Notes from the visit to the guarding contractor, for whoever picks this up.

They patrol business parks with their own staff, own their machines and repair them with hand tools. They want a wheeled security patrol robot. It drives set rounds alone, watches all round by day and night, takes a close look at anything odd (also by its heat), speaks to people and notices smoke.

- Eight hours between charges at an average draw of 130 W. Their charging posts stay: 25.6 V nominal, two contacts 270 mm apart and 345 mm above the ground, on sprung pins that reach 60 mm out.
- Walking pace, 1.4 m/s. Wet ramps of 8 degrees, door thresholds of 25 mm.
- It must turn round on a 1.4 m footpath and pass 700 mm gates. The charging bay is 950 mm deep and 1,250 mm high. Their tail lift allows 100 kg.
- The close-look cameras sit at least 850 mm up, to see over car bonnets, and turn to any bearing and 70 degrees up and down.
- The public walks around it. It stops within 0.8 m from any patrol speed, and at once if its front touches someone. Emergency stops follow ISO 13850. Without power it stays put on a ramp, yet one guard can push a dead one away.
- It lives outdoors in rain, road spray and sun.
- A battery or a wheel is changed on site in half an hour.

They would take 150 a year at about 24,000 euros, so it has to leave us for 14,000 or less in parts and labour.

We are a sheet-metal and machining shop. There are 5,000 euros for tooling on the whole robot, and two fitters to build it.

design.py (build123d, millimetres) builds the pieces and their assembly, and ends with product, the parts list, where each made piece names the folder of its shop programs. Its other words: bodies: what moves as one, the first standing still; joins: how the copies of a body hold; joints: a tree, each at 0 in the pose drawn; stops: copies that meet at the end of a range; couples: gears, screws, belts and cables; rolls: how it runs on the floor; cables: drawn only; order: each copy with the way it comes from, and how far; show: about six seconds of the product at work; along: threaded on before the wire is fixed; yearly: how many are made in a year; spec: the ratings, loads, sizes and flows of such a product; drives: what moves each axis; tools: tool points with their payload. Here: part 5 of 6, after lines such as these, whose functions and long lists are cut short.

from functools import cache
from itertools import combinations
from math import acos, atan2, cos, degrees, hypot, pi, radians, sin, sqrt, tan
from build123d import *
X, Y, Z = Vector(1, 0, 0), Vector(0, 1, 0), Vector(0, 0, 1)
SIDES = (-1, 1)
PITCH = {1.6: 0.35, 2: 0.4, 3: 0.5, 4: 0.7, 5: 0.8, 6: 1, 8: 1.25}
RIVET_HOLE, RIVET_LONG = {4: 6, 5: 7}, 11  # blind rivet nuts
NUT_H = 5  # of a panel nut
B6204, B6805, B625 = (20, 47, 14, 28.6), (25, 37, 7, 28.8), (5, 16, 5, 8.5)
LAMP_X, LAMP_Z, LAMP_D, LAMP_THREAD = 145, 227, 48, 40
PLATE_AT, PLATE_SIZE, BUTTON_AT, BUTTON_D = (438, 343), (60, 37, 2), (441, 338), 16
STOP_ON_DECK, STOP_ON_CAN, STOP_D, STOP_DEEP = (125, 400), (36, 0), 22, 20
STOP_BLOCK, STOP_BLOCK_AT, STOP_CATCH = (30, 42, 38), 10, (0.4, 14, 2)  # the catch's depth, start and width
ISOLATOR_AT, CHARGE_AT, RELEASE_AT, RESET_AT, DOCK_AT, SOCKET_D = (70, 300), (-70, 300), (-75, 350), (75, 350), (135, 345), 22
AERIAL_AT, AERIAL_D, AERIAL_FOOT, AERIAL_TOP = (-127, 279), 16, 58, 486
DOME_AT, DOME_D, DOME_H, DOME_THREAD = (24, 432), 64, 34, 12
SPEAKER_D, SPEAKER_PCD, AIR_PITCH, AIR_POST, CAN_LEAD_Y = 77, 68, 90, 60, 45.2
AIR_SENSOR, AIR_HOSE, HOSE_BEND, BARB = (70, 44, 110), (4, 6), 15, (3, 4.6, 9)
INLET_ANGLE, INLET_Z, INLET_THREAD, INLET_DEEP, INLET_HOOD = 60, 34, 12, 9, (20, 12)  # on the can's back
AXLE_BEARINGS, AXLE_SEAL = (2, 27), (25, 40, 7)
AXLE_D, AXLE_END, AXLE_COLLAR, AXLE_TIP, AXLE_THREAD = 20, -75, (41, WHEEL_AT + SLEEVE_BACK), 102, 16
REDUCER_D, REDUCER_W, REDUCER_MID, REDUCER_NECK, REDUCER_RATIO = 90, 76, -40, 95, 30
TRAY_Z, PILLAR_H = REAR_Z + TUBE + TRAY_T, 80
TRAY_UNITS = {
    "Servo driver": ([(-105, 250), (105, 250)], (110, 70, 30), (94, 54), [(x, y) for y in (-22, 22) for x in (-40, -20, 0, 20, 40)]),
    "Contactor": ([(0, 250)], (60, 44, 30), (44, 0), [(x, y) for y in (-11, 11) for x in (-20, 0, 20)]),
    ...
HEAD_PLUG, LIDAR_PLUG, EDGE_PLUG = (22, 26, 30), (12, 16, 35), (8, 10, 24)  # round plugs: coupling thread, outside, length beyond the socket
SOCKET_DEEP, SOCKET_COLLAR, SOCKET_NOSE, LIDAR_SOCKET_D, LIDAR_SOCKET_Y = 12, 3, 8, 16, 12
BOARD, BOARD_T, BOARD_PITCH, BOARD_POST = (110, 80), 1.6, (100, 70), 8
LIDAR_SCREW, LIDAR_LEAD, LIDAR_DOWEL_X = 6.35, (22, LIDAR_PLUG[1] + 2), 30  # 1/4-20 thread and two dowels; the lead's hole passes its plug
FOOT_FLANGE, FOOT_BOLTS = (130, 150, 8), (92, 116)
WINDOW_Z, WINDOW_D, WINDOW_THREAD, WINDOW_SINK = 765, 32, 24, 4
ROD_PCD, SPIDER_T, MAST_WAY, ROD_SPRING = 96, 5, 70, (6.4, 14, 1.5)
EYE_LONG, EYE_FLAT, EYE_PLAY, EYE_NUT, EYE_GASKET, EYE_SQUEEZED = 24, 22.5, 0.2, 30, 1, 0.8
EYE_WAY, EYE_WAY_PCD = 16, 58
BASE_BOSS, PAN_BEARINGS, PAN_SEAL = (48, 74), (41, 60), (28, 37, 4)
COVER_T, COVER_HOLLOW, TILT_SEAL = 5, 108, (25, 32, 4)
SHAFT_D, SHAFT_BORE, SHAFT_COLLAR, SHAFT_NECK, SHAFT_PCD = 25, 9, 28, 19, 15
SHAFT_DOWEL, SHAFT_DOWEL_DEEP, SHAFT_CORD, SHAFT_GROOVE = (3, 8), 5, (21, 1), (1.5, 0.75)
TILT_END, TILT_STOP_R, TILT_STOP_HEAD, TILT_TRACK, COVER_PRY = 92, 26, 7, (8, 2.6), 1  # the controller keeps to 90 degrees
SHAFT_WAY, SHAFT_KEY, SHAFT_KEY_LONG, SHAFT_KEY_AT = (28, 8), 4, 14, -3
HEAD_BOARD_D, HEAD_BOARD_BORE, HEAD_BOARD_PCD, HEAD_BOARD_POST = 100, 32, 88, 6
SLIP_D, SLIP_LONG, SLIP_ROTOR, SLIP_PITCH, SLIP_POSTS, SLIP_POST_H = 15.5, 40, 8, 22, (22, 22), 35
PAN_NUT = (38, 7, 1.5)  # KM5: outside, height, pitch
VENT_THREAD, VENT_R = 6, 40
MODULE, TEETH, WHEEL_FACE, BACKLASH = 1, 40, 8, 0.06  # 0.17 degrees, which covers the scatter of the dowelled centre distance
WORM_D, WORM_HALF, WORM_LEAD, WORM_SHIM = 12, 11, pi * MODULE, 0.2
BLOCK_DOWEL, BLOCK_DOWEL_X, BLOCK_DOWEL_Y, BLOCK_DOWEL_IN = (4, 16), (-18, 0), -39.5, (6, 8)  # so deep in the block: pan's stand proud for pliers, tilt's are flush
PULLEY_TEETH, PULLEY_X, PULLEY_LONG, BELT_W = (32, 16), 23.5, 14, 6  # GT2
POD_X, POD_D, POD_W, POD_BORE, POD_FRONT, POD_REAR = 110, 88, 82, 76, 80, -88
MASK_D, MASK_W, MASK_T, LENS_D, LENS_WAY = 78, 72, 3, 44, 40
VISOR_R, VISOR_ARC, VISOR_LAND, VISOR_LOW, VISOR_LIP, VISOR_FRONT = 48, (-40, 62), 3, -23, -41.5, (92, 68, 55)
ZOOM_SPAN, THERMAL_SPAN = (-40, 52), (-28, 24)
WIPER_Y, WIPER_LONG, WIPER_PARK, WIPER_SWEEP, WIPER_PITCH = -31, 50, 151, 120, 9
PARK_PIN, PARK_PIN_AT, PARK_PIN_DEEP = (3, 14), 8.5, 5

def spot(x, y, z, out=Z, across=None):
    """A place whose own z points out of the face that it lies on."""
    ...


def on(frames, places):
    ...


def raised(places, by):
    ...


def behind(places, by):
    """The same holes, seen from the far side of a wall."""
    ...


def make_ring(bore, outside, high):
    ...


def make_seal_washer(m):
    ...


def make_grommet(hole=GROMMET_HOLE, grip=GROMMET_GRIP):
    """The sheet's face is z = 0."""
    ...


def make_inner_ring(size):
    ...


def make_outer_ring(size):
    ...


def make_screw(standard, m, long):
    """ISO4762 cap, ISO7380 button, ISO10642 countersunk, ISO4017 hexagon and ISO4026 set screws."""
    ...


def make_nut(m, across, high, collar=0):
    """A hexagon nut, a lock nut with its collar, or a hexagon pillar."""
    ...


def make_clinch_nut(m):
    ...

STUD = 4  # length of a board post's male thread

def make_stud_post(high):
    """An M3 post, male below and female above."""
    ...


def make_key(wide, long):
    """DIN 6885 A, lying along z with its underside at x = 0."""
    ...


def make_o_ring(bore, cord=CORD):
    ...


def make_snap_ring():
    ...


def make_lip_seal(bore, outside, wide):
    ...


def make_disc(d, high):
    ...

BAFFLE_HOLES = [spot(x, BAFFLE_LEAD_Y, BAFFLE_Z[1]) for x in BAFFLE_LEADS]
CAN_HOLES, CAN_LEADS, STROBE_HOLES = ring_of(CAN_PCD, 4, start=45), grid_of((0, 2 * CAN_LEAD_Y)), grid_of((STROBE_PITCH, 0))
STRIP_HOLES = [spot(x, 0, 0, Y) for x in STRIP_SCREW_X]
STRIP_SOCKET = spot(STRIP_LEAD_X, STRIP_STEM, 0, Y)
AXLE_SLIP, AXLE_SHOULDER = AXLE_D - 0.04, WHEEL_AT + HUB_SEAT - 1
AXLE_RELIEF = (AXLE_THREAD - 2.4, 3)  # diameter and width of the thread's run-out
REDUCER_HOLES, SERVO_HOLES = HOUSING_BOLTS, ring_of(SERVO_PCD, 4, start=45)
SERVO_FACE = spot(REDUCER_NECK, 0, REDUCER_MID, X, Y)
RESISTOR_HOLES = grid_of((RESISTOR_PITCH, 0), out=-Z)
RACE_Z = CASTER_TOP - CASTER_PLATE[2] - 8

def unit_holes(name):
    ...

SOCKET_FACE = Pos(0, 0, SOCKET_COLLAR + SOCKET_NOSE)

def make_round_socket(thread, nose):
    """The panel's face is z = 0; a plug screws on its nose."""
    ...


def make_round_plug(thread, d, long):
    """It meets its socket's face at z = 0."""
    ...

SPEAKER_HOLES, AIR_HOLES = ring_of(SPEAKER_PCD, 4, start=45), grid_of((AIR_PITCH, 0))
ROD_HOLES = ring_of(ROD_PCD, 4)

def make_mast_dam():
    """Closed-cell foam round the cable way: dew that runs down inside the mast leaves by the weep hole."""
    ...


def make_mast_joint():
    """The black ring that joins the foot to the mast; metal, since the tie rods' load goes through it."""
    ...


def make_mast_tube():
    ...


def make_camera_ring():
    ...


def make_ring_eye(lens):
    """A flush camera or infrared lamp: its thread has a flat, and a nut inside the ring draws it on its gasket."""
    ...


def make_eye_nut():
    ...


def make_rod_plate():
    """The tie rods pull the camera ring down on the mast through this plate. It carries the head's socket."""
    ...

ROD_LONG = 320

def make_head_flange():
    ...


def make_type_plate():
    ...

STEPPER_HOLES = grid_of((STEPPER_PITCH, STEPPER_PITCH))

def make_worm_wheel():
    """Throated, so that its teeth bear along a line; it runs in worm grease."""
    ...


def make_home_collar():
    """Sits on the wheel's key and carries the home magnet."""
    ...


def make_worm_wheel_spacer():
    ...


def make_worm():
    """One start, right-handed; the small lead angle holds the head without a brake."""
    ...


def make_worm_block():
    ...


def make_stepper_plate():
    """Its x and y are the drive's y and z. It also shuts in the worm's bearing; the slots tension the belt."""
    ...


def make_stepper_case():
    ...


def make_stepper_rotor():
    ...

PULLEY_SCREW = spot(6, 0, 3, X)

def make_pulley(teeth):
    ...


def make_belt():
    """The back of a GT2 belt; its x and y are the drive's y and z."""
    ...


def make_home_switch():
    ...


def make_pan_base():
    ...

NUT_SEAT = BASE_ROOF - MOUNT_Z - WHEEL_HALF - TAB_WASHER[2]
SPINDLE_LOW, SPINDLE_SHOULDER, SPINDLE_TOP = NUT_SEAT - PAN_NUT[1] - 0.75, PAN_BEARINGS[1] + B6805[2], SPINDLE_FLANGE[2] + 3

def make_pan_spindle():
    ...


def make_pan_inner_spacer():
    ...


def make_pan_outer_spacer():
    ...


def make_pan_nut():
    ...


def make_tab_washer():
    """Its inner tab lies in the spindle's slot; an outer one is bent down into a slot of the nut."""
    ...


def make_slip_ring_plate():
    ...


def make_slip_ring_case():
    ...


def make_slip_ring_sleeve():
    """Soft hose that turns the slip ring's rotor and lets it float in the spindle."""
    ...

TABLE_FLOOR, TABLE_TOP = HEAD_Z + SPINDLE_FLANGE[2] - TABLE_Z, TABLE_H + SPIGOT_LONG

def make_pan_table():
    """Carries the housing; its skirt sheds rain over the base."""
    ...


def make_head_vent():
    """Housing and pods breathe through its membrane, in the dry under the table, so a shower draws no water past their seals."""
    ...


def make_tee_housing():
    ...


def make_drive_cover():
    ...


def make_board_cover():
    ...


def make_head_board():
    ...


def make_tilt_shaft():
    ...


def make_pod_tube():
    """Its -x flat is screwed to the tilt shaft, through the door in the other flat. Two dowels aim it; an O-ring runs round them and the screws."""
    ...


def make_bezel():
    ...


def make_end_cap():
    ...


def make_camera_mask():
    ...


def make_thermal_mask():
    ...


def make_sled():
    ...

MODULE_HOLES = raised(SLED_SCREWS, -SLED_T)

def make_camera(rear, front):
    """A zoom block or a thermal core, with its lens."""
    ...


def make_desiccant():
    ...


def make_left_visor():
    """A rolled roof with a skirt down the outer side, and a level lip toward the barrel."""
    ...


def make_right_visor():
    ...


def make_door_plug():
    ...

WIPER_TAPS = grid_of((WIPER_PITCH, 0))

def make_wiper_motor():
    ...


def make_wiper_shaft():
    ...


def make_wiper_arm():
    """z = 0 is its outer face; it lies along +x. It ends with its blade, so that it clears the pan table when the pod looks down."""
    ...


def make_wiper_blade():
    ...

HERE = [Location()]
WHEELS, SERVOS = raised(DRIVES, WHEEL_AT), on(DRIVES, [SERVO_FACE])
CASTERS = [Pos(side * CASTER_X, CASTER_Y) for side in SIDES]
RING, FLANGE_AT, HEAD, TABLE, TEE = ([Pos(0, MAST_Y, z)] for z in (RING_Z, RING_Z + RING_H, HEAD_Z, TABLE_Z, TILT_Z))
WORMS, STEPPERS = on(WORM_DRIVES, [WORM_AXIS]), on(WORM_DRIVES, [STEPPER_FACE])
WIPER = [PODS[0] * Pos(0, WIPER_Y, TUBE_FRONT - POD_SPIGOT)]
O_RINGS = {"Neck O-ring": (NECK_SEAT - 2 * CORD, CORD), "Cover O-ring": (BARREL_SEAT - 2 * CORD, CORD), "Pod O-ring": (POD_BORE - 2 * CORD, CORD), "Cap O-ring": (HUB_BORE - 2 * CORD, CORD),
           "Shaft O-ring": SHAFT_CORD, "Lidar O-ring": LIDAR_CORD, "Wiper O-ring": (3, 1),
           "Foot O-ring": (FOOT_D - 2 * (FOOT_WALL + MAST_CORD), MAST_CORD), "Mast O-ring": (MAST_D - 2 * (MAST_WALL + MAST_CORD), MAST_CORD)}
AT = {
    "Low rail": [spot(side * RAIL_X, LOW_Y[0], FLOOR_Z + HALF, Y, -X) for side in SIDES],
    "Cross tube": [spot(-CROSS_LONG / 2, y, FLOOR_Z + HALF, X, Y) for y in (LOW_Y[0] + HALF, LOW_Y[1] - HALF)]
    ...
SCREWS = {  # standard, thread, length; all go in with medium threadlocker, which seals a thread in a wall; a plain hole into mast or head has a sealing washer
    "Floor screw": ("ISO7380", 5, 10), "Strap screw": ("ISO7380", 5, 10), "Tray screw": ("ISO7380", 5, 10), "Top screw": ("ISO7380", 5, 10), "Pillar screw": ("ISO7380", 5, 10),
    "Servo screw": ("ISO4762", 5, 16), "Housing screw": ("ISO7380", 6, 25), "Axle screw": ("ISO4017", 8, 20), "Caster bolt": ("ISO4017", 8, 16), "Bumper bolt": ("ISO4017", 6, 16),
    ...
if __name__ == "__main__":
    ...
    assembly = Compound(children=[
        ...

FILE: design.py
        AT["Mast joint"][0] * make_mast_joint(),  # Mast joint-1
        AT["Mast tube"][0] * make_mast_tube(),  # Mast tube-1
        AT["Camera ring"][0] * make_camera_ring(),  # Camera ring-1
        AT["Mast dam"][0] * make_mast_dam(),  # Mast dam-1
        AT["Foot O-ring"][0] * make_o_ring(*O_RINGS["Foot O-ring"]),  # Foot O-ring-1
        *[at * make_o_ring(*O_RINGS["Mast O-ring"]) for at in AT["Mast O-ring"]],  # Mast O-ring
        *[at * make_seal_washer(3) for at in AT["Clock washer"]],  # Clock washer
        *[at * make_screw(*SCREWS["Clock screw"]) for at in AT["Clock screw"]],  # Clock screw
        *[at * make_ring(WINDOW_THREAD, WINDOW_D, EYE_GASKET) for at in AT["Eye gasket"]],  # Eye gasket
        *[at * make_ring_eye(lens=True) for at in AT["Ring camera"]],  # Ring camera
        *[at * make_ring_eye(lens=False) for at in AT["Ring lamp"]],  # Ring lamp
        *[at * make_eye_nut() for at in AT["Eye nut"]],  # Eye nut
        AT["Microphone"][0] * make_disc(5.9, 9),  # Microphone-1
        AT["Rod plate"][0] * make_rod_plate(),  # Rod plate-1
        *[at * make_grommet(EYE_WAY, SPIDER_T) for at in AT["Ring grommet"]],  # Ring grommet
        *[at * make_ring(*ROD_SPRING) for at in AT["Rod spring"]],  # Rod spring
        *[at * make_nut(6, 10, 5.2, 1.8) for at in AT["Rod nut"]],  # Rod nut
        AT["Head flange"][0] * make_head_flange(),  # Head flange-1
        AT["Type plate"][0] * make_type_plate(),  # Type plate-1
        AT["Head socket"][0] * make_round_socket(SOCKET_D, HEAD_PLUG[0]),  # Head socket-1
        AT["Head socket nut"][0] * make_nut(SOCKET_D, 27, NUT_H),  # Head socket nut-1
        AT["Head plug"][0] * make_round_plug(*HEAD_PLUG),  # Head plug-1
        *[at * make_screw(*SCREWS["Flange screw"]) for at in AT["Flange screw"]],  # Flange screw
        *[at * make_ring(6.4, 12, 1.6) for at in AT["Head washer"]],  # Head washer
        *[at * make_screw(*SCREWS["Head screw"]) for at in AT["Head screw"]],  # Head screw
        *[at * make_worm_block() for at in AT["Worm block"]],  # Worm block
        *[at * make_worm() for at in AT["Worm"]],  # Worm
        *[at * make_ring(10, B625[1] - 0.1, WORM_SHIM) for at in AT["Worm shim"]],  # Worm shim
        *[at * make_inner_ring(B625) for at in AT["Worm bearing inner"]],  # Worm bearing inner
        *[at * make_outer_ring(B625) for at in AT["Worm bearing outer"]],  # Worm bearing outer
        *[at * make_stepper_plate() for at in AT["Stepper plate"]],  # Stepper plate
        *[at * make_screw(*SCREWS["Plate screw"]) for at in AT["Plate screw"]],  # Plate screw
        *[at * make_stepper_case() for at in AT["Stepper case"]],  # Stepper case
        *[at * make_stepper_rotor() for at in AT["Stepper rotor"]],  # Stepper rotor
        *[at * make_screw(*SCREWS["Stepper screw"]) for at in AT["Stepper screw"]],  # Stepper screw
        *[at * make_pulley(PULLEY_TEETH[0]) for at in AT["Worm pulley"]],  # Worm pulley
        *[at * make_pulley(PULLEY_TEETH[1]) for at in AT["Motor pulley"]],  # Motor pulley
        *[at * make_screw(*SCREWS["Pulley screw"]) for at in AT["Pulley screw"]],  # Pulley screw
        *[at * make_belt() for at in AT["Belt"]],  # Belt
        *[at * make_disc(*BLOCK_DOWEL) for at in AT["Block dowel"]],  # Block dowel
        *[at * make_seal_washer(4) for at in AT["Block washer"]],  # Block washer
        *[at * make_screw(*SCREWS["Block screw"]) for at in AT["Block screw"]],  # Block screw
        *[at * make_worm_wheel() for at in AT["Worm wheel"]],  # Worm wheel
        *[at * make_key(SHAFT_KEY, SHAFT_KEY_LONG) for at in AT["Worm wheel key"]],  # Worm wheel key
        *[at * make_worm_wheel_spacer() for at in AT["Worm wheel spacer"]],  # Worm wheel spacer
        *[at * make_home_collar() for at in AT["Home collar"]],  # Home collar
        *[at * make_disc(4, 2) for at in AT["Home magnet"]],  # Home magnet
        *[at * make_home_switch() for at in AT["Home switch"]],  # Home switch
        *[at * make_screw(*SCREWS["Home screw"]) for at in AT["Home screw"]],  # Home screw
        AT["Pan base"][0] * make_pan_base(),  # Pan base-1
        *[at * make_inner_ring(B6805) for at in AT["Head bearing inner"]],  # Head bearing inner
        *[at * make_outer_ring(B6805) for at in AT["Head bearing outer"]],  # Head bearing outer
        AT["Pan inner spacer"][0] * make_pan_inner_spacer(),  # Pan inner spacer-1
        AT["Pan outer spacer"][0] * make_pan_outer_spacer(),  # Pan outer spacer-1
        AT["Snap ring"][0] * make_snap_ring(),  # Snap ring-1
        AT["Pan seal"][0] * make_lip_seal(*PAN_SEAL),  # Pan seal-1
        AT["Pan spindle"][0] * make_pan_spindle(),  # Pan spindle-1
        AT["Tab washer"][0] * make_tab_washer(),  # Tab washer-1
        AT["Pan nut"][0] * make_pan_nut(),  # Pan nut-1
        *[at * make_stud_post(SLIP_POST_H) for at in AT["Slip ring post"]],  # Slip ring post
        AT["Slip ring plate"][0] * make_slip_ring_plate(),  # Slip ring plate-1
        *[at * make_screw(*SCREWS["Slip plate screw"]) for at in AT["Slip plate screw"]],  # Slip plate screw
        AT["Slip ring case"][0] * make_slip_ring_case(),  # Slip ring case-1
        AT["Slip ring rotor"][0] * make_ring(SLIP_ROTOR - 2, SLIP_ROTOR - 0.1, SLIP_LONG),  # Slip ring rotor-1
        AT["Slip ring sleeve"][0] * make_slip_ring_sleeve(),  # Slip ring sleeve-1
        *[at * make_screw(*SCREWS["Slip ring screw"]) for at in AT["Slip ring screw"]],  # Slip ring screw
        AT["Pan table"][0] * make_pan_table(),  # Pan table-1
        AT["Head vent"][0] * make_head_vent(),  # Head vent-1
        *[at * make_screw(*SCREWS["Table screw"]) for at in AT["Table screw"]],  # Table screw
        AT["Neck O-ring"][0] * make_o_ring(*O_RINGS["Neck O-ring"]),  # Neck O-ring-1
        AT["Tee housing"][0] * make_tee_housing(),  # Tee housing-1
        *[at * make_screw(*SCREWS["Housing seat screw"]) for at in AT["Housing seat screw"]],  # Housing seat screw
        AT["Drive cover"][0] * make_drive_cover(),  # Drive cover-1
        AT["Board cover"][0] * make_board_cover(),  # Board cover-1
        *[at * make_o_ring(*O_RINGS["Cover O-ring"]) for at in AT["Cover O-ring"]],  # Cover O-ring
        *[at * make_lip_seal(*TILT_SEAL) for at in AT["Tilt seal"]],  # Tilt seal
        AT["Tilt shaft"][0] * make_tilt_shaft(),  # Tilt shaft-1
        *[at * make_disc(*SHAFT_DOWEL) for at in AT["Shaft dowel"]],  # Shaft dowel
        *[at * make_stud_post(HEAD_BOARD_POST) for at in AT["Head board post"]],  # Head board post
        AT["Head board"][0] * make_head_board(),  # Head board-1
        *[at * make_screw(*SCREWS["Head board screw"]) for at in AT["Head board screw"]],  # Head board screw
        *[at * make_pod_tube() for at in AT["Pod tube"]],  # Pod tube
        *[at * make_screw(*SCREWS["Pod screw"]) for at in AT["Pod screw"]],  # Pod screw
        *[at * make_o_ring(*O_RINGS["Shaft O-ring"]) for at in AT["Shaft O-ring"]],  # Shaft O-ring
        *[at * make_screw(*SCREWS["Stop screw"]) for at in AT["Stop screw"]],  # Stop screw
        *[at * make_door_plug() for at in AT["Door plug"]],  # Door plug
        *[at * make_bezel() for at in AT["Bezel"]],  # Bezel
        *[at * make_end_cap() for at in AT["End cap"]],  # End cap
        *[at * make_o_ring(*O_RINGS["Pod O-ring"]) for at in AT["Pod O-ring"]],  # Pod O-ring
        AT["Camera mask"][0] * make_camera_mask(),  # Camera mask-1
        AT["Thermal mask"][0] * make_thermal_mask(),  # Thermal mask-1
        AT["Camera window"][0] * make_disc(LENS_D, MASK_T),  # Camera window-1
        AT["Thermal window"][0] * make_disc(LENS_D, MASK_T),  # Thermal window-1
        *[at * make_sled() for at in AT["Sled"]],  # Sled
        *[at * make_clinch_nut(3) for at in AT["Sled nut"]],  # Sled nut
        *[at * make_seal_washer(3) for at in AT["Sled washer"]],  # Sled washer
        *[at * make_screw(*SCREWS["Sled screw"]) for at in AT["Sled screw"]],  # Sled screw
        *[at * make_desiccant() for at in AT["Desiccant"]],  # Desiccant
        AT["Zoom camera"][0] * make_camera(*ZOOM_SPAN),  # Zoom camera-1
        AT["Thermal camera"][0] * make_camera(*THERMAL_SPAN),  # Thermal camera-1
        *[at * make_ring(LENS_WAY - 2, LENS_WAY + 1, 8) for at in AT["Lens collar"]],  # Lens collar
        *[at * make_screw(*SCREWS["Camera screw"]) for at in AT["Camera screw"]],  # Camera screw
        *[at * make_screw(*SCREWS["Lid screw"]) for at in AT["Lid screw"]],  # Lid screw
        *[at * make_ring(3.2, 6, VISOR_R - POD_D / 2 - 0.1) for at in AT["Visor spacer"]],  # Visor spacer
        AT["Right visor"][0] * make_right_visor(),  # Right visor-1
        AT["Left visor"][0] * make_left_visor(),  # Left visor-1
        *[at * make_screw(*SCREWS["Visor screw"]) for at in AT["Visor screw"]],  # Visor screw
        AT["Wiper O-ring"][0] * make_o_ring(*O_RINGS["Wiper O-ring"]),  # Wiper O-ring-1
        AT["Wiper motor"][0] * make_wiper_motor(),  # Wiper motor-1
        AT["Wiper shaft"][0] * make_wiper_shaft(),  # Wiper shaft-1
        *[at * make_screw(*SCREWS["Wiper screw"]) for at in AT["Wiper screw"]],  # Wiper screw
        AT["Wiper arm"][0] * make_wiper_arm(),  # Wiper arm-1
        AT["Wiper blade"][0] * make_wiper_blade(),  # Wiper blade-1
        AT["Park pin"][0] * make_disc(*PARK_PIN),  # Park pin-1
        AT["Arm screw"][0] * make_screw(*SCREWS["Arm screw"]),  # Arm screw-1
    ])


# ---------------------------------------------------------------- the pieces

def made(material, finish, *names, **more):
    return {name: {"folder": name.lower().replace(" ", "_"), "material": material, "finish": finish, **more} for name in names}


def bought(what, finish, grams, *names, **more):
    return {name: {"bought": what, "finish": finish, "grams": grams, **more} for name in names}


def standard(what, *names, **more):
    return {name: {"bought": what, **more} for name in names}


def threads(d, places, depth, pitch=None, male=False):
    return [{"male": male, "d": d, "pitch": pitch or PITCH[d], "from": tuple(p.position), "to": tuple((p * Pos(0, 0, -depth)).position)} for p in places]


def nut_thread(d, high, pitch=None):
    return threads(d, [Pos(0, 0, high)], high, pitch)


def body_thread(d, long, pitch):
    return threads(d, HERE, long, pitch, male=True)


def nose_thread(size, face=SOCKET_FACE):
    return threads(size[0], [face], SOCKET_NOSE, 1, male=True)


def coupling_thread(size):
    return threads(size[0], HERE, SOCKET_NOSE - 1, 1)


def unit(name, what, finish, grams):
    return bought(what, finish, grams, name, threads=threads(4, unit_holes(name), 8))


def stud_post(name, high):
    return bought(f"hexagon post M3 x {high}, male-female", "nickel", 0.2 * high, name, material="brass", threads=threads(3, [Pos(0, 0, high)], min(high - 0.5, 8)) + body_thread(3, STUD, 0.5))


WHITE, BLACK, STEEL, ALLOY = "white paint", "black paint", "mild steel S235", "aluminium 6061-T6"
CASTER_UNIT = "swivel castor with pneumatic tyre 180 x 62, sealed bearings, 120 kg"
REDUCER = "right-angle planetary reducer 30:1, hollow output 20, 60 N m"
SERVO_MOTOR = "brushless servo motor 24 V 400 W 3000 rpm, 1024-line encoder, 0.7 N m spring brake"
STEPPER_MOTOR = "stepper motor NEMA 17 x 34, 1.2 A, 0.28 N m"
WIPER_MOTOR = "gear motor 12 mm, 12 V, 298:1, with encoder and long shaft"
SLIP_RING = "capsule slip ring, 24 ways 2 A, with Ethernet pairs"
STROBE_LAMP, WHIP = "LED strobe lamp 12 V 6 W", "fibreglass aerial 2.4 GHz with N bulkhead socket"
CONNECTOR = "two-pole battery connector 120 A, finger-safe"
DECK_CONNECTOR = "D-sub 25 interface module with plug-in terminals, and its hooded plug with thumb screws"

PIECES = {
    **made(STEEL, BLACK, "Low rail", "Cross tube", "Post", "Rear rail", "Rear post", "Top rail", "Motor plate", "Caster seat", "Mast plate", "Jack pad"),
    **made(STEEL, WHITE, "Bumper rail", "Bumper arm", "Foot flange", "Foot tube", "Plinth plate"),
    **made(STEEL, BLACK, "Bumper bracket"),
    **made(STEEL, "zinc steel", "Rod plate", "Axle inner spacer", "Axle outer spacer"),
    **made("steel C45", "zinc steel", "Stepper plate", "Wheel hub"),
    **made("steel DC01", WHITE, "Hood", "Right side", "Left side", "Tail", "Plinth", "Ranger bridge", "Baffle", "Coaming", "Deck bracket", "Deck"),

    **made("steel DC01", BLACK, "Floor pan", "Wheel shield"),
    **made("steel DC01", "zinc steel", "Battery tray", "Battery strap", "Side shim"),
    **made("alloy steel 42CrMo4", "zinc steel", "Axle"),
    **made("alloy steel 42CrMo4", "steel", "Worm"),
    **made("stainless steel 303", "stainless steel", "Pan spindle", "Tilt shaft"),
    **made("aluminium A356", "aluminium", "Rim"),
    **made("aluminium A356", WHITE, "Pan base", "Tee housing"),
    **made(ALLOY, WHITE, "Can tube", "Pedestal tube", "Lidar seat", "Lidar cap", "Mast tube", "Camera ring", "Head flange", "Pan table", "Drive cover", "Board cover", "Pod tube", "Bezel", "End cap"),
    **made(ALLOY, "aluminium", "Axle housing", "Hub cap", "Worm block", "Pan inner spacer", "Pan outer spacer", "Wiper arm", "Home collar", "Worm wheel spacer"),
    **made("aluminium 5052-H32", WHITE, "Can lid", "Can ring", "Pedestal flange", "Left visor", "Right visor"),
    **made("aluminium 5052-H32", BLACK, "Can base"),
    **made("aluminium 5052-H32", "#8a8d92 paint", "Switch plate"),
    **made("aluminium 5052-H32", "aluminium", "Type plate"),
    **made("aluminium 5052-H32", "aluminium", "Power tray", "Shelf", "Slip ring plate", "Sled"),
    **made(ALLOY, "black paint", "Mast joint"),
    **made("acrylic", "black plastic", "Camera mask", "Thermal mask"),
    **made("foam", "black foam", "Hatch gasket", "Can screen", "Battery mat", "Nose seal", "Tray seal", "Mast dam"),
    **made("rubber EPDM", "black rubber", "Deck pad", "Strobe gasket"),
    **made("FR4", "green", "Power board", "Control board", "Head board"),

    **{name: {"bought": f"{kind} M{m}x{long}", "finish": "stainless steel"} for name, (kind, m, long) in SCREWS.items()},
    **standard("BEARING 6204", "Axle bearing inner", "Axle bearing outer"),
    **standard("BEARING 6805", "Head bearing inner", "Head bearing outer"),
    **standard("BEARING 625", "Worm bearing inner", "Worm bearing outer"),
    **standard("CLINCH M5", "Strap nut"), **standard("CLINCH M4", "Deck nut"), **standard("CLINCH M3", "Sled nut"),
    **standard("ISO7089 M16", "Wheel washer"), **standard("ISO10511 M16x1.5", "Wheel nut"), **standard("ISO7089 M8", "Caster washer"), **standard("ISO7089 M6", "Head washer", "Bumper washer"), **standard("ISO7040 M6", "Rod nut"), **standard("ISO10511 M4", "Fan nut"),
    **standard(f"ROD M6x{ROD_LONG}", "Tie rod"), **standard("ISO2338 4x10", "Lidar dowel"), **standard("ISO2338 %dx%d" % SHAFT_DOWEL, "Shaft dowel"), **standard("ISO2338 %dx%d" % PARK_PIN, "Park pin"), **standard("MAGNET 4x2", "Home magnet"),
    **standard("ISO2338 %dx%d" % BLOCK_DOWEL, "Block dowel", finish="stainless steel"),
    **{name: {"bought": "ORING %gx%g" % size} for name, size in O_RINGS.items()},
    **{name: {"bought": "radial shaft seal %d x %d x %d" % size, "finish": "black rubber", "material": "rubber NBR"} for name, size in (("Axle seal", AXLE_SEAL), ("Pan seal", PAN_SEAL), ("Tilt seal", TILT_SEAL))},
    **bought("parallel key DIN 6885 A 6 x 6 x 40", "steel", 11, "Reducer key"),
    **bought("parallel key DIN 6885 A 6 x 6 x 22", "steel", 6, "Wheel key"),
    **bought("parallel key DIN 6885 A 5 x 5 x 20", "steel", 4, "Servo key"),
    **bought("parallel key DIN 6885 A 4 x 4 x 14", "steel", 2, "Worm wheel key"),
    **{name: {"bought": f"blind rivet nut M{m}, small countersunk head", "finish": "zinc steel", "grams": 0.3 * m, "threads": threads(m, HERE, RIVET_LONG)} for name, m in (("Rivet nut", 5), ("Small rivet nut", 4))},
    **bought("membrane grommet 10 x 7 x 2", "black rubber", 0.4, "Grommet", material="rubber EPDM"),
    **bought("membrane grommet 16 x 13 x 5", "black rubber", 0.9, "Ring grommet", material="rubber EPDM"),
    **bought("snap ring SB 37 for a bore", "blackened steel", 3, "Snap ring"),
    **bought("shim ring DIN 988 10 x 16 x 0.2", "steel", 0.2, "Worm shim"),  # 0.1 to 0.5 thick, chosen to leave the worm no end play
    **bought("self-adhesive foam tape 8 x 1.5", "black foam", 0.1, "Lens collar", material="foam"),
    **bought("washer DIN 440 9 x 28 x 3", "zinc steel", 13, "Axle washer"),
    **bought("conical spring washer DIN 6796 for M6", "blackened steel", 1.4, "Rod spring"),  # drawn flat
    **bought("flat gasket 24 x 32 x 1", "black rubber", 0.4, "Eye gasket", material="rubber EPDM"),
    **bought("slotted ring nut M24 x 1", "nickel", 9, "Eye nut", threads=nut_thread(WINDOW_THREAD, NUT_H, 1)),
    **bought("silicone hose 7.5 x 12.4, cut to 8", "grey rubber", 0.7, "Slip ring sleeve", material="silicone"),
    **bought("self-adhesive desiccant sachet 2 g", "white plastic", 2, "Desiccant"),
    **bought("shaft nut KM5, M25 x 1.5", "blackened steel", 28, "Pan nut", threads=nut_thread(SHAFT_D, *PAN_NUT[1:])),
    **bought("tab washer MB5", "steel", 6, "Tab washer"),
    **bought("bonded sealing washer M3, 7.5 x 1", "stainless steel", 0.2, "Clock washer", "Sled washer"),
    **bought("bonded sealing washer M4, 9 x 1", "stainless steel", 0.3, "Block washer"),
    **bought("screw-in membrane vent M6, IP67", "stainless steel", 3, "Head vent", threads=body_thread(VENT_THREAD, TABLE_TOP - TABLE_FLOOR, 1)),
    **bought("cap screw 1/4-20 UNC x 5/8", "stainless steel", 6, "Lidar screw", threads=body_thread(LIDAR_SCREW, 16, 1.27)),
    **bought("hexagon pillar M5 x 80", "aluminium", 8, "Pillar", threads=nut_thread(5, PILLAR_H)),
    **bought("hexagon post M4 x 60", "aluminium", 5, "Air post", threads=nut_thread(4, AIR_POST)),
    **bought("hexagon post M3 x 8", "nickel", 1, "Board post", threads=nut_thread(3, BOARD_POST)),
    **stud_post("Head board post", HEAD_BOARD_POST), **stud_post("Slip ring post", SLIP_POST_H),
    **bought("spacer sleeve 8 x 5.3 x 14", "aluminium", 1, "Can spacer"),
    **bought("nylon spacer 6 x 3.2 x 4", "white plastic", 0.1, "Visor spacer", material="PA6"),
    **bought("lock nut M40 x 1.5", "black plastic", 5, "Lamp nut", threads=nut_thread(LAMP_THREAD, NUT_H, 1.5)),
    **bought("lock nut M22 x 1", "nickel", 8, "Panel nut", "Head socket nut", threads=nut_thread(STOP_D, NUT_H, 1)),
    **bought("lock nut M16 x 1", "nickel", 5, "Small panel nut", "Lidar socket nut", threads=nut_thread(BUTTON_D, NUT_H, 1)),
    **bought("lock nut M12 x 1", "nickel", 4, "Dome nut", "Inlet nut", threads=nut_thread(DOME_THREAD, NUT_H, 1)),
    **bought("tube plug 40 x 20", "white plastic", 4, "Rail plug", material="LDPE"),
    **bought("ribbed blanking plug 26", "grey rubber", 4, "Door plug", material="rubber EPDM"),

    **bought("tubeless tyre 3.00-8", "#1c1c1e rubber", 1700, "Tyre", material="rubber NR"),
    **bought("snap-in tyre valve TR412", "black rubber", 8, "Valve", material="rubber EPDM"),
    **bought(CASTER_UNIT, "#b39552 paint", 400, "Caster plate"), **bought(CASTER_UNIT, "#b39552 paint", 650, "Caster fork"),
    **bought(CASTER_UNIT, "#a08640 paint", 450, "Caster hub"), **bought(CASTER_UNIT, "#1c1c1e rubber", 550, "Caster tyre", material="rubber NR"),
    **bought(REDUCER, "aluminium", 1800, "Reducer case", threads=threads(6, REDUCER_HOLES, 14) + threads(5, on([SERVO_FACE], SERVO_HOLES), 12)),
    **bought(REDUCER, "steel", 220, "Reducer output"), **bought(REDUCER, "steel", 300, "Reducer input"),
    **bought(SERVO_MOTOR, BLACK, 1480, "Servo case"), **bought(SERVO_MOTOR, "steel", 320, "Servo rotor"),
    **bought(STEPPER_MOTOR, "dark grey paint", 212, "Stepper case", threads=threads(3, STEPPER_HOLES, 4.5)), **bought(STEPPER_MOTOR, "steel", 8, "Stepper rotor"),
    **bought("GT2 pulley, 32 teeth, bore 5", "aluminium", 9, "Worm pulley", threads=threads(3, raised([PULLEY_SCREW], 0.5), 4)),
    **bought("GT2 pulley, 16 teeth, bore 5", "aluminium", 4, "Motor pulley", threads=threads(3, raised([PULLEY_SCREW], 0.5), 4)),
    **bought("GT2 timing belt 134 x 6", "black rubber", 1, "Belt", material="rubber CR"),
    **bought("throated bronze worm wheel, module 1, 40 teeth, for a 12 mm worm, bore 25 with keyway", "bronze", 55, "Worm wheel", material="phosphor bronze"),
    **bought(WIPER_MOTOR, "steel", 13, "Wiper motor", threads=threads(1.6, WIPER_TAPS, 3)), **bought(WIPER_MOTOR, "steel", 2, "Wiper shaft"),
    **bought("wiper rubber, cut to 40", "black rubber", 0.3, "Wiper blade", material="rubber EPDM"),
    **bought(SLIP_RING, "black plastic", 20, "Slip ring case"), **bought(SLIP_RING, "black plastic", 5, "Slip ring rotor"),
    **bought("Hall switch 5 V, 5 mT, open collector", "black plastic", 4, "Home switch"),

    **bought("LiFePO4 battery 25.6 V 50 Ah with BMS protection, thermistor, and a coulomb counter on CAN", "#2a3f6e plastic", 11500, "Battery"),
    **bought("insulating terminal boot 20", "black rubber", 5, "Pole boot", material="rubber EPDM"),
    **unit("Servo driver", "servo driver 24 V, 25 A, 50 A peak, CAN, logic supply, quick-stop and limit inputs, safe torque off, brake output, brake chopper", "#30343a paint", 380),
    **bought("aluminium-clad brake resistor 2.2 ohm 200 W", "aluminium", 200, "Brake resistor", threads=threads(4, RESISTOR_HOLES, 8)),
    **unit("Contactor", "contactor 24 V 100 A with mirror contact", "black plastic", 300),
    **unit("Precharger", "precharge relay 24 V, 33 ohm", "black plastic", 60),
    **unit("Charge guard", "charge relay 24 V 30 A with ideal diodes and charger sense", "black plastic", 110),
    **unit("Battery socket", CONNECTOR, "grey plastic", 70), **bought(CONNECTOR, "red plastic", 60, "Battery plug"),
    **unit("Converter", "DC-DC converter 24 V to 12 V 15 A", "aluminium", 300),
    **unit("Safety relay", "two-channel safety relay 24 V with monitored reset, three instant and three delayed contacts 6 A", "yellow plastic", 200),
    **unit("Edge relay", "safety relay 24 V for an 8k2 edge, automatic reset, two contacts and a signal contact", "yellow plastic", 100),
    **unit("Standby pack", "DC UPS 24 V 3 A with fused output, start input and a sealed lead accumulator 0.8 Ah", "dark grey paint", 900),
    **unit("Load fuses", "four-way blade fuse block with fuses 5 A, 3 A, 2 A and 2 A and a minus bar", "black plastic", 90),
    **unit("Deck socket", DECK_CONNECTOR, "green plastic", 70), **bought(DECK_CONNECTOR, "grey plastic", 40, "Deck plug"),
    **bought("screened panel socket M22, 24 ways 3 A, keyed", "nickel", 30, "Head socket", threads=body_thread(SOCKET_D, SOCKET_DEEP, 1) + nose_thread(HEAD_PLUG)),
    **bought("panel socket M12, 8 ways, keyed, M16 body", "nickel", 18, "Lidar socket", threads=body_thread(LIDAR_SOCKET_D, SOCKET_DEEP, 1) + nose_thread(LIDAR_PLUG)),
    **bought("screened cable plug M22, 24 ways 3 A, keyed", "nickel", 45, "Head plug", threads=coupling_thread(HEAD_PLUG)),
    **bought("cable plug M12, 8 ways, keyed", "black plastic", 18, "Lidar plug", threads=coupling_thread(LIDAR_PLUG)),
    **bought("cable plug M8, 3 ways, keyed, IP67", "black plastic", 6, "Edge plug", threads=coupling_thread(EDGE_PLUG)),
    **unit("Main fuse", "fuse block with MIDI fuses 80 A, 30 A and 20 A and a minus bar", "black plastic", 260),
    **unit("Computer", "fanless computer and recorder 12 V 35 W", "#3a3d42 paint", 1300),
    **unit("Network switch", "Ethernet switch 12 V 4 W", "#2d4f8a paint", 220),
    **unit("Router", "4G and Wi-Fi router 12 V 6 W", "dark grey paint", 220),
    **unit("Inertial unit", "inertial unit 12 V 0.5 W, CAN", "orange paint", 50),
    **unit("Amplifier", "audio amplifier 12 V 15 W", "aluminium", 110),
    **bought("safety edge 8k2 on an aluminium carrier, 566 long, trips at 5 N, with an M8 connector", "#2a2a2e plastic", 335, "Safety edge", threads=threads(5, STRIP_HOLES, 8) + nose_thread(EDGE_PLUG, STRIP_SOCKET)),
    **bought("ultrasonic ranger 5 V, 0.1 to 1.5 m, in a rubber sleeve", "grey rubber", 12, "Ranger", material="rubber EPDM"),
    **bought("twin-probe ultrasonic ranger 5 V, 0.03 to 1.5 m, in a rubber sleeve", "white rubber", 22, "Twin ranger", material="rubber EPDM"),
    **bought("LED lamp 12 V 3 W, M40", "#dfe3e6 plastic", 45, "Head lamp", threads=body_thread(LAMP_THREAD, 22, 1.5)),
    **bought("lit push button 5 V, 16 mm", "#cfe6ff plastic", 14, "Power button", threads=body_thread(BUTTON_D, 24, 1)),
    **bought("emergency stop button 22 mm, IP66, turn to release", "red plastic", 35, "Stop button", threads=body_thread(STOP_D, STOP_CATCH[1], 1)),
    **bought("carrier with two NC contact blocks for a 22 mm button", "dark grey plastic", 30, "Stop contacts", material="PA6"),
    **bought("battery isolator switch 100 A", "red plastic", 90, "Isolator", threads=body_thread(SOCKET_D, 32, 1)),
    **bought("charge socket 30 A with cap", "black plastic", 35, "Charge socket", threads=body_thread(SOCKET_D, 24, 1)),
    **bought("docking contact 30 A, nickel plate in an insulating M22 body", "nickel", 60, "Dock contact", threads=body_thread(SOCKET_D, 14, 1)),
    **bought("key switch 22 mm, IP66, three NC and two NO contacts, key trapped when turned", "nickel", 60, "Brake release", threads=body_thread(SOCKET_D, 24, 1)),
    **bought("push button 22 mm, IP66, one NO contact", "blue plastic", 30, "Reset button", threads=body_thread(SOCKET_D, 24, 1)),
    **bought("fan 80 x 25, 12 V 2 W", "black plastic", 80, "Fan"),
    **bought("filter grille 80", "white plastic", 20, "Fan filter"),
    **bought(STROBE_LAMP, "chrome", 160, "Strobe base", threads=threads(4, behind(STROBE_HOLES, 0), 9)), **bought(STROBE_LAMP, "#16268c plastic", 60, "Strobe lens"),
    **bought(WHIP, "#8c8470 paint", 70, "Aerial foot", threads=body_thread(AERIAL_D, 16, 1)), **bought(WHIP, "white plastic", 110, "Aerial rod"),
    **bought("4G and GNSS aerial, M12 stud", "black plastic", 90, "Dome aerial", threads=body_thread(DOME_THREAD, 14, 1)),
    **bought("loudspeaker 77 mm, 4 ohm 15 W", "black plastic", 260, "Speaker", threads=threads(4, raised(SPEAKER_HOLES, 6), 6)),
    **bought("smoke, gas and climate sensor with its own air pump, 5 V 0.5 W", "grey plastic", 200, "Air sensor"),
    **bought("bulkhead air inlet M12 with rain hood, gauze and hose barb", "white plastic", 6, "Air inlet", threads=body_thread(INLET_THREAD, INLET_DEEP, 1)),
    **bought("silicone hose 4 x 6, cut to 220", "grey rubber", 4, "Air hose", material="silicone", tube=AIR_HOSE[1]),
    **bought("16-line lidar 24 V 9 W, Ethernet", "#12304f plastic", 850, "Lidar", threads=threads(LIDAR_SCREW, [spot(0, 0, 0, -Z)], 10, 1.27)),
    **bought("flush wide-angle camera 12 V 1 W, M24", "black plastic", 35, "Ring camera", threads=body_thread(WINDOW_THREAD, EYE_LONG, 1)),
    **bought("flush infrared lamp 12 V 1 W, M24", "black plastic", 30, "Ring lamp", threads=body_thread(WINDOW_THREAD, EYE_LONG, 1)),
    **bought("sealed electret microphone 6 mm", "dark grey plastic", 1, "Microphone"),
    **bought("zoom block camera 2560 x 1440, 12 V 4 W", "black plastic", 280, "Zoom camera", threads=threads(3, MODULE_HOLES, 6)),
    **bought("thermal camera 640 x 512, 12 V 2 W", "black plastic", 220, "Thermal camera", threads=threads(3, MODULE_HOLES, 6)),
    **bought("coated glass window 44 x 3", "#101018 glass", 11, "Camera window", material="glass"),
    **bought("germanium window 44 x 3", "#34343a glass", 24, "Thermal window", material="glass"),
}
for name, planned in {  # where two made pieces, or a fine thread, meet
    "Axle": threads(AXLE_THREAD, [Pos(0, 0, AXLE_TIP)], AXLE_TIP - AXLE_SHOULDER - AXLE_RELIEF[1], 1.5, male=True),
    "Pan spindle": threads(SHAFT_D, [spot(0, 0, SPINDLE_LOW, -Z)], NUT_SEAT + 1 - SPINDLE_LOW, PAN_NUT[2], male=True),
    "Foot flange": threads(6, raised(ROD_HOLES, FOOT_FLANGE[2]), FOOT_FLANGE[2]),
}.items():
    PIECES[name]["threads"] = planned


def copies(*names, which=None):
    """The names of the copies of these pieces: all, or those of the numbers given."""
    return [f"{name}-{k}" for name in names for k in which or range(1, len(AT[name]) + 1)]


def share(k, *names):
    """Of pieces that stand in a pair of like groups, the copies of group k (0 or 1)."""
    return [copy for name in names for half in [len(AT[name]) // 2] for copy in copies(name)[k * half:(k + 1) * half]]


def place_of(copy):
    name, _, number = copy.rpartition("-")
    return AT[name][int(number) - 1]


def axis_of(place, axis=Z):
    return tuple(round(v, 6) for v in (place * Pos(axis)).position - place.position)


# ---------------------------------------------------------------- what moves

HANDS, AXES = ("right", "left"), ("pan", "tilt")
POD_PIECES = ("Pod tube", "Pod screw", "Door plug", "Bezel", "End cap", "Pod O-ring", "Camera mask", "Thermal mask", "Camera window", "Thermal window", "Sled", "Sled nut", "Sled washer", "Sled screw", "Zoom camera",
              "Thermal camera", "Lens collar", "Camera screw", "Lid screw", "Visor spacer", "Right visor", "Left visor", "Visor screw", "Wiper motor", "Wiper O-ring", "Wiper screw",
              "Shaft dowel", "Shaft O-ring", "Stop screw", "Desiccant", "Park pin")
WHEEL_PIECES = ("Worm wheel", "Worm wheel key", "Worm wheel spacer", "Home collar", "Home magnet")
BODIES = {"chassis": ["Low rail-1"]}
for k, hand in enumerate(HANDS):
    BODIES[f"{hand} wheel"] = share(k, "Axle", "Axle bearing inner", "Axle inner spacer", "Reducer key", "Wheel key", "Reducer output", "Axle washer", "Axle screw",
                                    "Wheel hub", "Wheel shield", "Rim", "Hub screw", "Valve", "Tyre", "Wheel washer", "Wheel nut", "Hub cap", "Cap O-ring")
    BODIES[f"{hand} rotor"] = share(k, "Servo rotor", "Servo key", "Reducer input")
    BODIES[f"{hand} fork"] = share(k, "Caster fork")
    BODIES[f"{hand} caster"] = share(k, "Caster hub", "Caster tyre")
for k, axis in enumerate(AXES):
    BODIES[f"{axis} worm"] = share(k, "Worm", "Worm bearing inner", "Worm pulley") + [f"Pulley screw-{k + 1}"]
    BODIES[f"{axis} rotor"] = share(k, "Stepper rotor", "Motor pulley") + [f"Pulley screw-{k + 3}"]
BODIES["head"] = (copies("Pan spindle", "Pan inner spacer", "Tab washer", "Pan nut", "Slip ring rotor", "Slip ring sleeve", "Pan table", "Head vent", "Table screw", "Neck O-ring", "Tee housing", "Housing seat screw", "Drive cover", "Board cover", "Cover O-ring", "Tilt seal",
                         "Head board post", "Head board", "Head board screw") + share(0, "Head bearing inner", *WHEEL_PIECES)
                  + share(1, "Head bearing outer", "Worm block", "Worm shim", "Worm bearing outer", "Stepper plate", "Plate screw", "Stepper case", "Stepper screw", "Belt", "Block dowel", "Block washer", "Block screw", "Home switch", "Home screw"))
BODIES["pods"] = copies("Tilt shaft", *POD_PIECES) + share(1, "Head bearing inner", *WHEEL_PIECES)
BODIES["wiper"] = copies("Wiper shaft", "Wiper arm", "Wiper blade", "Arm screw")


def hinge(name, parent, child, place, axis=None, **more):
    return {"name": name, "type": "hinge", "on": parent, "moves": child, "at": tuple(place.position), "axis": axis or axis_of(place), **more}


JOINTS, COUPLES = [], []
for k, hand in enumerate(HANDS):
    JOINTS += [hinge(f"{hand} wheel", "chassis", f"{hand} wheel", WHEELS[k], (1, 0, 0)), hinge(f"{hand} rotor", "chassis", f"{hand} rotor", SERVOS[k]),
               hinge(f"{hand} swivel", "chassis", f"{hand} fork", CASTERS[k] * Pos(0, 0, RACE_Z)), hinge(f"{hand} caster", f"{hand} fork", f"{hand} caster", AT["Caster hub"][k])]
    COUPLES += [{"follows": f"{hand} rotor", "drive": f"{hand} wheel", "ratio": REDUCER_RATIO * SIDES[k], "between": share(k, "Reducer input", "Reducer output"), "unit": True}]
JOINTS += [hinge("pan", "chassis", "head", HEAD[0] * Pos(0, 0, PAN_BEARINGS[0])), hinge("tilt", "head", "pods", TEE[0], (-1, 0, 0), range=[-TILT_END, TILT_END]),
           hinge("wiper", "pods", "wiper", WIPER[0], (0, 1, 0), range=[0, WIPER_SWEEP])]
for k, (axis, parent) in enumerate(zip(AXES, ("chassis", "head"))):
    JOINTS += [hinge(f"{axis} worm", parent, f"{axis} worm", WORMS[k]), hinge(f"{axis} rotor", parent, f"{axis} rotor", STEPPERS[k])]
    COUPLES += [{"follows": f"{axis} worm", "drive": axis, "ratio": -TEETH, "between": share(k, "Worm", "Worm wheel")},
                {"follows": f"{axis} rotor", "drive": f"{axis} worm", "between": share(k, "Motor pulley", "Worm pulley"), "belt": f"Belt-{k + 1}"}]

END_STOPS = [{"joint": "tilt", "at": side * TILT_END, "between": ["Stop screw-1", "Drive cover-1"]} for side in SIDES] + [{"joint": "wiper", "at": 0, "between": ["Wiper arm-1", "Park pin-1"]}]

#   The drivers make every stop, that of an emergency or a lost supply too, with 25 N m at most: 0.7 x 30 / 0.85, as the reducer's friction adds to it. They start in reverse with no more.
#   Within 1 m of anything that lidar or rangers see it creeps at 0.15 m/s, and at 0.1 down more than 5 degrees; from that it stops in 7 to 11 mm of the safety edge's 14.
# Head: 0.14 N m at 800 rpm x 2 x 40 x 0.38 for the worm. Wiper: the gear motor's own rating.
DRIVE_LIST = [{"joint": f"{hand} wheel", "by": share(k, "Servo case", "Servo rotor"), "rated": 32, "peak": 60, "speed": 446, "brake": True} for k, hand in enumerate(HANDS)]
DRIVE_LIST += [{"joint": axis, "by": share(k, "Stepper case", "Stepper rotor"), "rated": 4, "peak": 7, "speed": speed} for k, (axis, speed) in enumerate(zip(AXES, (60, 30)))]
DRIVE_LIST += [{"joint": "wiper", "by": copies("Wiper motor", "Wiper shaft"), "rated": 0.1, "peak": 0.3, "speed": 240}]


# ---------------------------------------------------------------- joins

def joined(how, firsts, seconds):
    """Pairs in turn; a shorter list of seconds is spread evenly over the firsts."""
    return [[first, seconds[k * len(seconds) // len(firsts)], how] for k, first in enumerate(firsts)]


JOINS = [
    # Frame: MIG fillet welds
    *[[rail, cross, "weld"] for name, numbers in (("Low rail", (1, 2)), ("Rear rail", (3, 4)), ("Top rail", (5, 6, 7))) for rail in copies(name) for cross in copies("Cross tube", which=numbers)],
    *[[post, f"{name}-{k % 2 + 1}", "weld"] for k, post in enumerate(copies("Post")) for name in ("Low rail", "Top rail", "Motor plate")],
    *joined("weld", copies("Rear rail"), share(1, "Post")), *joined("weld", copies("Rear rail"), copies("Rear post")), *joined("weld", copies("Rear post"), copies("Top rail")),
    *joined("weld", copies("Motor plate"), copies("Low rail")), *joined("weld", copies("Bumper bracket"), ["Cross tube-1"]),
    *[[seat, cross, "weld"] for seat in copies("Caster seat") for cross in copies("Cross tube", which=(3, 4))],
    *joined("weld", copies("Cross tube", which=(5, 6)), ["Mast plate-1"]),
    *joined("weld", copies("Jack pad"), copies("Low rail", "Rear rail")),
    *joined("crimp", copies("Rivet nut")[:6], copies("Low rail")), *joined("crimp", copies("Rivet nut")[6:10], copies("Cross tube", which=(1, 2, 1, 2))),
    *joined("crimp", copies("Rivet nut")[10:14], copies("Top rail")), *joined("crimp", copies("Rivet nut")[14:], copies("Cross tube", which=(3, 4))), *joined("crimp", copies("Small rivet nut"), copies("Rear post")),
    # Shell, bumper and tubes: TIG, ground where it shows
    *joined("weld", copies("Right side", "Left side", "Tail", "Plinth", "Ranger bridge", "Coaming", "Deck bracket"), ["Hood-1"]),
    *joined("weld", copies("Hood", "Right side", "Left side"), ["Baffle-1"]), *joined("weld", copies("Right side", "Left side"), ["Tail-1"]), *joined("weld", copies("Bumper arm"), ["Bumper rail-1"]),
    *joined("weld", copies("Can ring", "Can lid"), ["Can tube-1"]), *joined("weld", copies("Pedestal flange"), ["Pedestal tube-1"]), ["Foot tube-1", "Foot flange-1", "weld"],
    *joined("press", copies("Strap nut"), copies("Battery strap")), ["Plinth plate-1", "Plinth-1", "weld"], ["Coaming-1", "Coaming-2", "weld"],
    *joined("press", copies("Deck nut"), copies("Deck bracket")), *joined("press", copies("Sled nut"), copies("Sled")),
    *joined("snap", copies("Ranger"), ["Ranger bridge-1"] * 2 + ["Tail-1"] * 2), *joined("snap", copies("Twin ranger"), ["Hood-1"]),
    *joined("press", copies("Rail plug"), ["Bumper rail-1"]), *joined("glue", copies("Hatch gasket", "Can screen"), ["Deck-1"]), *joined("glue", copies("Battery mat"), ["Battery tray-1"]),
    *joined("snap", copies("Grommet"), ["Bumper rail-1"] + ["Baffle-1"] * len(BAFFLE_HOLES) + ["Deck-1"] * 3 + ["Can base-1"] * 2), *joined("snap", copies("Stop contacts"), copies("Stop button")),
    ["Nose seal-1", "Cross tube-1", "glue"], ["Tray seal-1", "Power tray-1", "glue"], *joined("glue", copies("Deck pad"), copies("Deck bracket")),
    *joined("snap", copies("Ring grommet"), ["Rod plate-1"]), *joined("press", copies("Pole boot"), ["Battery-1"]), *joined("press", copies("Air sensor", "Air inlet"), ["Air hose-1"]),
    # Drive wheels. Inner rings sit on k5 seats, drawn at their nominal size; a tyre is held by its beads and its air
    *joined("press", copies("Axle bearing outer"), copies("Axle housing")), *joined("press", copies("Axle bearing inner"), copies("Axle")), *joined("press", copies("Axle seal"), copies("Axle housing")),
    *joined("press", copies("Tyre"), copies("Rim")), *joined("press", copies("Valve"), copies("Rim")), *joined("press", copies("Cap O-ring"), copies("Rim")),
    # Lidar and ring: the glue is silicone, which can be cut for service. The flanges of mast and pedestal are bedded in it too, but not listed
    *joined("press", copies("Lidar dowel"), ["Lidar seat-1"]), ["Lidar cap-1", "Lidar-1", "glue"], ["Microphone-1", "Camera ring-1", "glue"],
    ["Mast dam-1", "Foot flange-1", "glue"], ["Type plate-1", "Head flange-1", "glue"],
    *joined("press", copies("Foot O-ring", "Mast O-ring"), ["Mast joint-1"] * 2 + ["Camera ring-1"]),  # each is stretched by 1.2 over its groove's floor
    # Head. Inner rings sit on j5 seats, drawn at their nominal size
    ["Snap ring-1", "Pan base-1", "snap"], *joined("glue", copies("Lens collar"), copies("Zoom camera", "Thermal camera")),
    *joined("press", copies("Worm bearing inner"), copies("Worm")), *joined("press", copies("Worm bearing outer"), copies("Worm block")), *joined("glue", copies("Home magnet"), copies("Home collar")),
    *joined("press", copies("Head bearing inner"), copies("Pan spindle", "Tilt shaft")), *joined("press", share(0, "Head bearing outer") + ["Pan seal-1"], ["Pan base-1"]),
    *joined("press", share(1, "Head bearing outer"), copies("Drive cover", "Board cover")), *joined("press", copies("Tilt seal"), copies("Drive cover", "Board cover")),
    *joined("press", copies("Slip ring rotor", "Pan spindle"), ["Slip ring sleeve-1"]), *joined("press", copies("Door plug"), copies("Pod tube")),
    *joined("press", copies("Block dowel"), copies("Pan base", "Drive cover")),  # m6 in H7, wetted with sealant
    *joined("press", copies("Shaft dowel"), ["Tilt shaft-1"]), ["Park pin-1", "Bezel-1", "press"], *joined("glue", copies("Desiccant"), copies("Sled")),
    *joined("glue", copies("Camera mask", "Camera window", "Thermal mask", "Thermal window"), copies("Bezel")), ["Wiper blade-1", "Wiper arm-1", "glue"],
]


# ---------------------------------------------------------------- order of assembly

def put(what, way, travel):
    """One step. what: a piece's name, a group's (@...), or a list of copies."""
    return [{"put": what if isinstance(what, list) else [what] if what[0] == "@" else copies(what), "from": tuple(way), "travel": travel}]


def fit(what, travel, axis=Z):
    """Copies that come along an axis of their own: one step for each way."""
    ways = {}
    for copy in what if isinstance(what, list) else copies(what):
        ways.setdefault(axis_of(place_of(copy), axis), []).append(copy)
    return [step for way, some in ways.items() for step in put(some, way, travel)]


def drive_in(name, some=None):
    return fit(some or name, SCREWS[name][2] + 2)


def first(*what):
    return [{"put": list(what)}]


def group(name, *steps):
    return [{"group": name, "steps": [step for some in steps for step in some]}]


def along(what, *moves):
    return [{"put": what, "path": [tuple(move) for move in moves]}]


def through_hatch(what, travel, axis=Z):
    """Copies that are lowered into the body, and then come along an axis of their own."""
    return [step for copy in what for step in along([copy], Vector(axis_of(place_of(copy), axis)) * travel, Z * 250)]


def from_side(what, travel, centre):
    """Copies that are brought in level toward an upright axis, and then come along their own."""
    outward = lambda copy: Vector(place_of(copy).position.X, place_of(copy).position.Y - centre).normalized()
    return [step for copy in what for step in along([copy], Vector(axis_of(place_of(copy))) * travel, outward(copy) * 150)]


def axle_unit(k):
    out, mine = X * SIDES[k], lambda *names: share(k, *names)
    bearing = lambda n: copies("Axle bearing inner", "Axle bearing outer", which=[2 * k + n])
    return [
        *group(f"{HANDS[k]} axle", first(*mine("Axle housing")), put(bearing(2), -out, 45), put(mine("Axle outer spacer", "Axle inner spacer"), -out, 30), put(bearing(1), -out, 20),
               put(mine("Axle seal"), out, 10), put(mine("Axle"), out, 130), fit(mine("Reducer key"), 10, X)),
        *along([f"@{HANDS[k]} axle"], -out * 115, -Z * 160),
        *group(f"{HANDS[k]} servo", first(*mine("Servo case", "Servo rotor")), fit(mine("Servo key"), 8, X)),
        *group(f"{HANDS[k]} gear motor", first(*mine("Reducer case", "Reducer output", "Reducer input")), put(f"@{HANDS[k]} servo", axis_of(SERVOS[k]), 35), drive_in("Servo screw", mine("Servo screw"))),
        *put(f"@{HANDS[k]} gear motor", -out, 85), *drive_in("Housing screw", mine("Housing screw")), *fit(mine("Axle washer"), 5), *drive_in("Axle screw", mine("Axle screw")),
    ]


def wheel_unit(k):
    mine, out = lambda *names: share(k, *names), X * SIDES[k]
    return [*group(f"{HANDS[k]} tyre", first(*mine("Rim")), fit(mine("Valve"), 35), fit(mine("Tyre"), 80), put(mine("Wheel shield"), -out, 35), put(mine("Wheel hub"), -out, 35), drive_in("Hub screw", mine("Hub screw"))),
            *fit(mine("Wheel key"), 10, X), *put(f"@{HANDS[k]} tyre", out, 100), *fit(mine("Wheel washer"), 30), *fit(mine("Wheel nut"), 25),
            *group(f"{HANDS[k]} cap", first(*mine("Hub cap")), put(mine("Cap O-ring"), -out, 6)), *put(f"@{HANDS[k]} cap", out, 15)]


def worm_unit(k):
    """The closed belt can't pass the pulleys' flanges, so it is laid round both and slides on with them; then the motor's slots tension it."""
    mine, way = lambda *names: share(k, *names), axis_of(WORMS[k])
    bearing = lambda n: copies("Worm bearing inner", "Worm bearing outer", which=[2 * k + n])
    return group(f"{AXES[k]} worm drive", first(*mine("Worm block")), put(mine("Worm shim"), way, 45), put(bearing(1), way, 45), put(mine("Worm"), way, 45), put(bearing(2), way, 25), put(mine("Stepper plate"), way, 20),
                 drive_in("Plate screw", mine("Plate screw")), fit(mine("Stepper case", "Stepper rotor"), 20, -Z), drive_in("Stepper screw", mine("Stepper screw")),
                 group(f"{AXES[k]} belt", first(*mine("Worm pulley", "Motor pulley")), [{"put": mine("Belt"), "in_place": "wound"}]),
                 put(f"@{AXES[k]} belt", way, 16), drive_in("Pulley screw", copies("Pulley screw", which=[k + 1, k + 3])))


def pin_block(k):
    """The block has slid into the mesh; its dowels and screws come through the wall from outside."""
    return fit(share(k, "Block dowel"), BLOCK_DOWEL[1] + 2) + fit(share(k, "Block washer"), 5) + drive_in("Block screw", share(k, "Block screw"))


def head_bearing(n):
    return copies("Head bearing inner", "Head bearing outer", which=[n])


def pod_unit(k):
    mine = lambda *names: share(k, *names)
    camera, mask, window, visor = (copies(names[k]) for names in (("Zoom camera", "Thermal camera"), ("Camera mask", "Thermal mask"), ("Camera window", "Thermal window"), ("Right visor", "Left visor")))
    wiper = [] if k else put("Wiper O-ring", Y, 4) + put(copies("Wiper motor", "Wiper shaft"), Y, 30) + drive_in("Wiper screw") + fit("Park pin", 8)
    return [
        *group(f"{HANDS[k]} pod", first(*mine("Pod tube")), fit(mine("Shaft O-ring"), 4), drive_in("Stop screw", mine("Stop screw"))),
        *put(f"@{HANDS[k]} pod", X * SIDES[k], 10), *fit(mine("Pod screw"), 90), *fit(mine("Door plug"), 8),
        *group(f"{HANDS[k]} bezel", first(*mine("Bezel")), put([f"Pod O-ring-{k + 1}"], Y, 8), wiper, put(window, -Y, 5), put(mask, -Y, 12)), *put(f"@{HANDS[k]} bezel", -Y, 50),
        *group(f"{HANDS[k]} sled", first(*mine("Sled")), fit(mine("Sled nut"), 3), put(mine("Desiccant"), Z, 10), put(camera, Z, 10), drive_in("Camera screw", mine("Camera screw")), [{"put": mine("Lens collar"), "in_place": "wound"}]),
        *group(f"{HANDS[k]} camera", first(*mine("End cap")), put([f"Pod O-ring-{k + 3}"], -Y, 8), put(f"@{HANDS[k]} sled", -Y, 15), fit(mine("Sled washer"), 3), drive_in("Sled screw", mine("Sled screw"))), *put(f"@{HANDS[k]} camera", Y, 175),
        *drive_in("Lid screw", mine("Lid screw")), *fit(mine("Visor spacer"), 5), *put(visor, Z, 70), *drive_in("Visor screw", mine("Visor screw")),
    ]


ORDER = [
    # Frame
    *first("Low rail-1", "Low rail-2"), *put(copies("Cross tube", which=(1, 2)), Z, 30), *put("Bumper bracket", -Y, 20), *put("Post", Z, 20), *put("Motor plate", Z, 300),
    *put("Rear rail", Y, 20), *put("Rear post", Y, 20), *put(copies("Cross tube", which=(3, 4)), Z, 30), *put("Caster seat", -Z, 20), *put("Top rail", Z, 20),
    *put(copies("Cross tube", which=(5, 6, 7)), Z, 30), *put("Mast plate", Z, 20), *put("Jack pad", -Z, 10), *fit(copies("Rivet nut", "Small rivet nut"), 13),
    # Running gear and battery
    *axle_unit(0), *axle_unit(1), *fit("Brake resistor", 20), *drive_in("Resistor screw"),
    *[step for k in (0, 1) for step in put(share(k, "Caster plate", "Caster fork", "Caster hub", "Caster tyre"), -Z, 30)], *fit("Caster washer", 4), *drive_in("Caster bolt"),
    *group("straps", first(*copies("Battery strap")), fit("Strap nut", 3)),
    *group("battery", first("Floor pan-1"), put("Battery tray", Z, 10), put("Battery mat", Z, 30), put("Battery", Z, 30), fit("Pole boot", 15), put("@straps", Z, 240), drive_in("Strap screw")),
    *put("@battery", -Z, 240), *drive_in("Floor screw"),
    # Electrics
    *group("tray", first("Power tray-1"), put(copies(*TRAY_UNITS, "Pillar"), Z, 10), drive_in("Tray unit screw"), drive_in("Pillar screw", share(0, "Pillar screw"))),
    *along(["@tray"], Z * 6, Y * 320), *drive_in("Tray screw"), *put("Tray seal", Z, 12), *along(["Nose seal-1"], Z * 20, Y * -60),
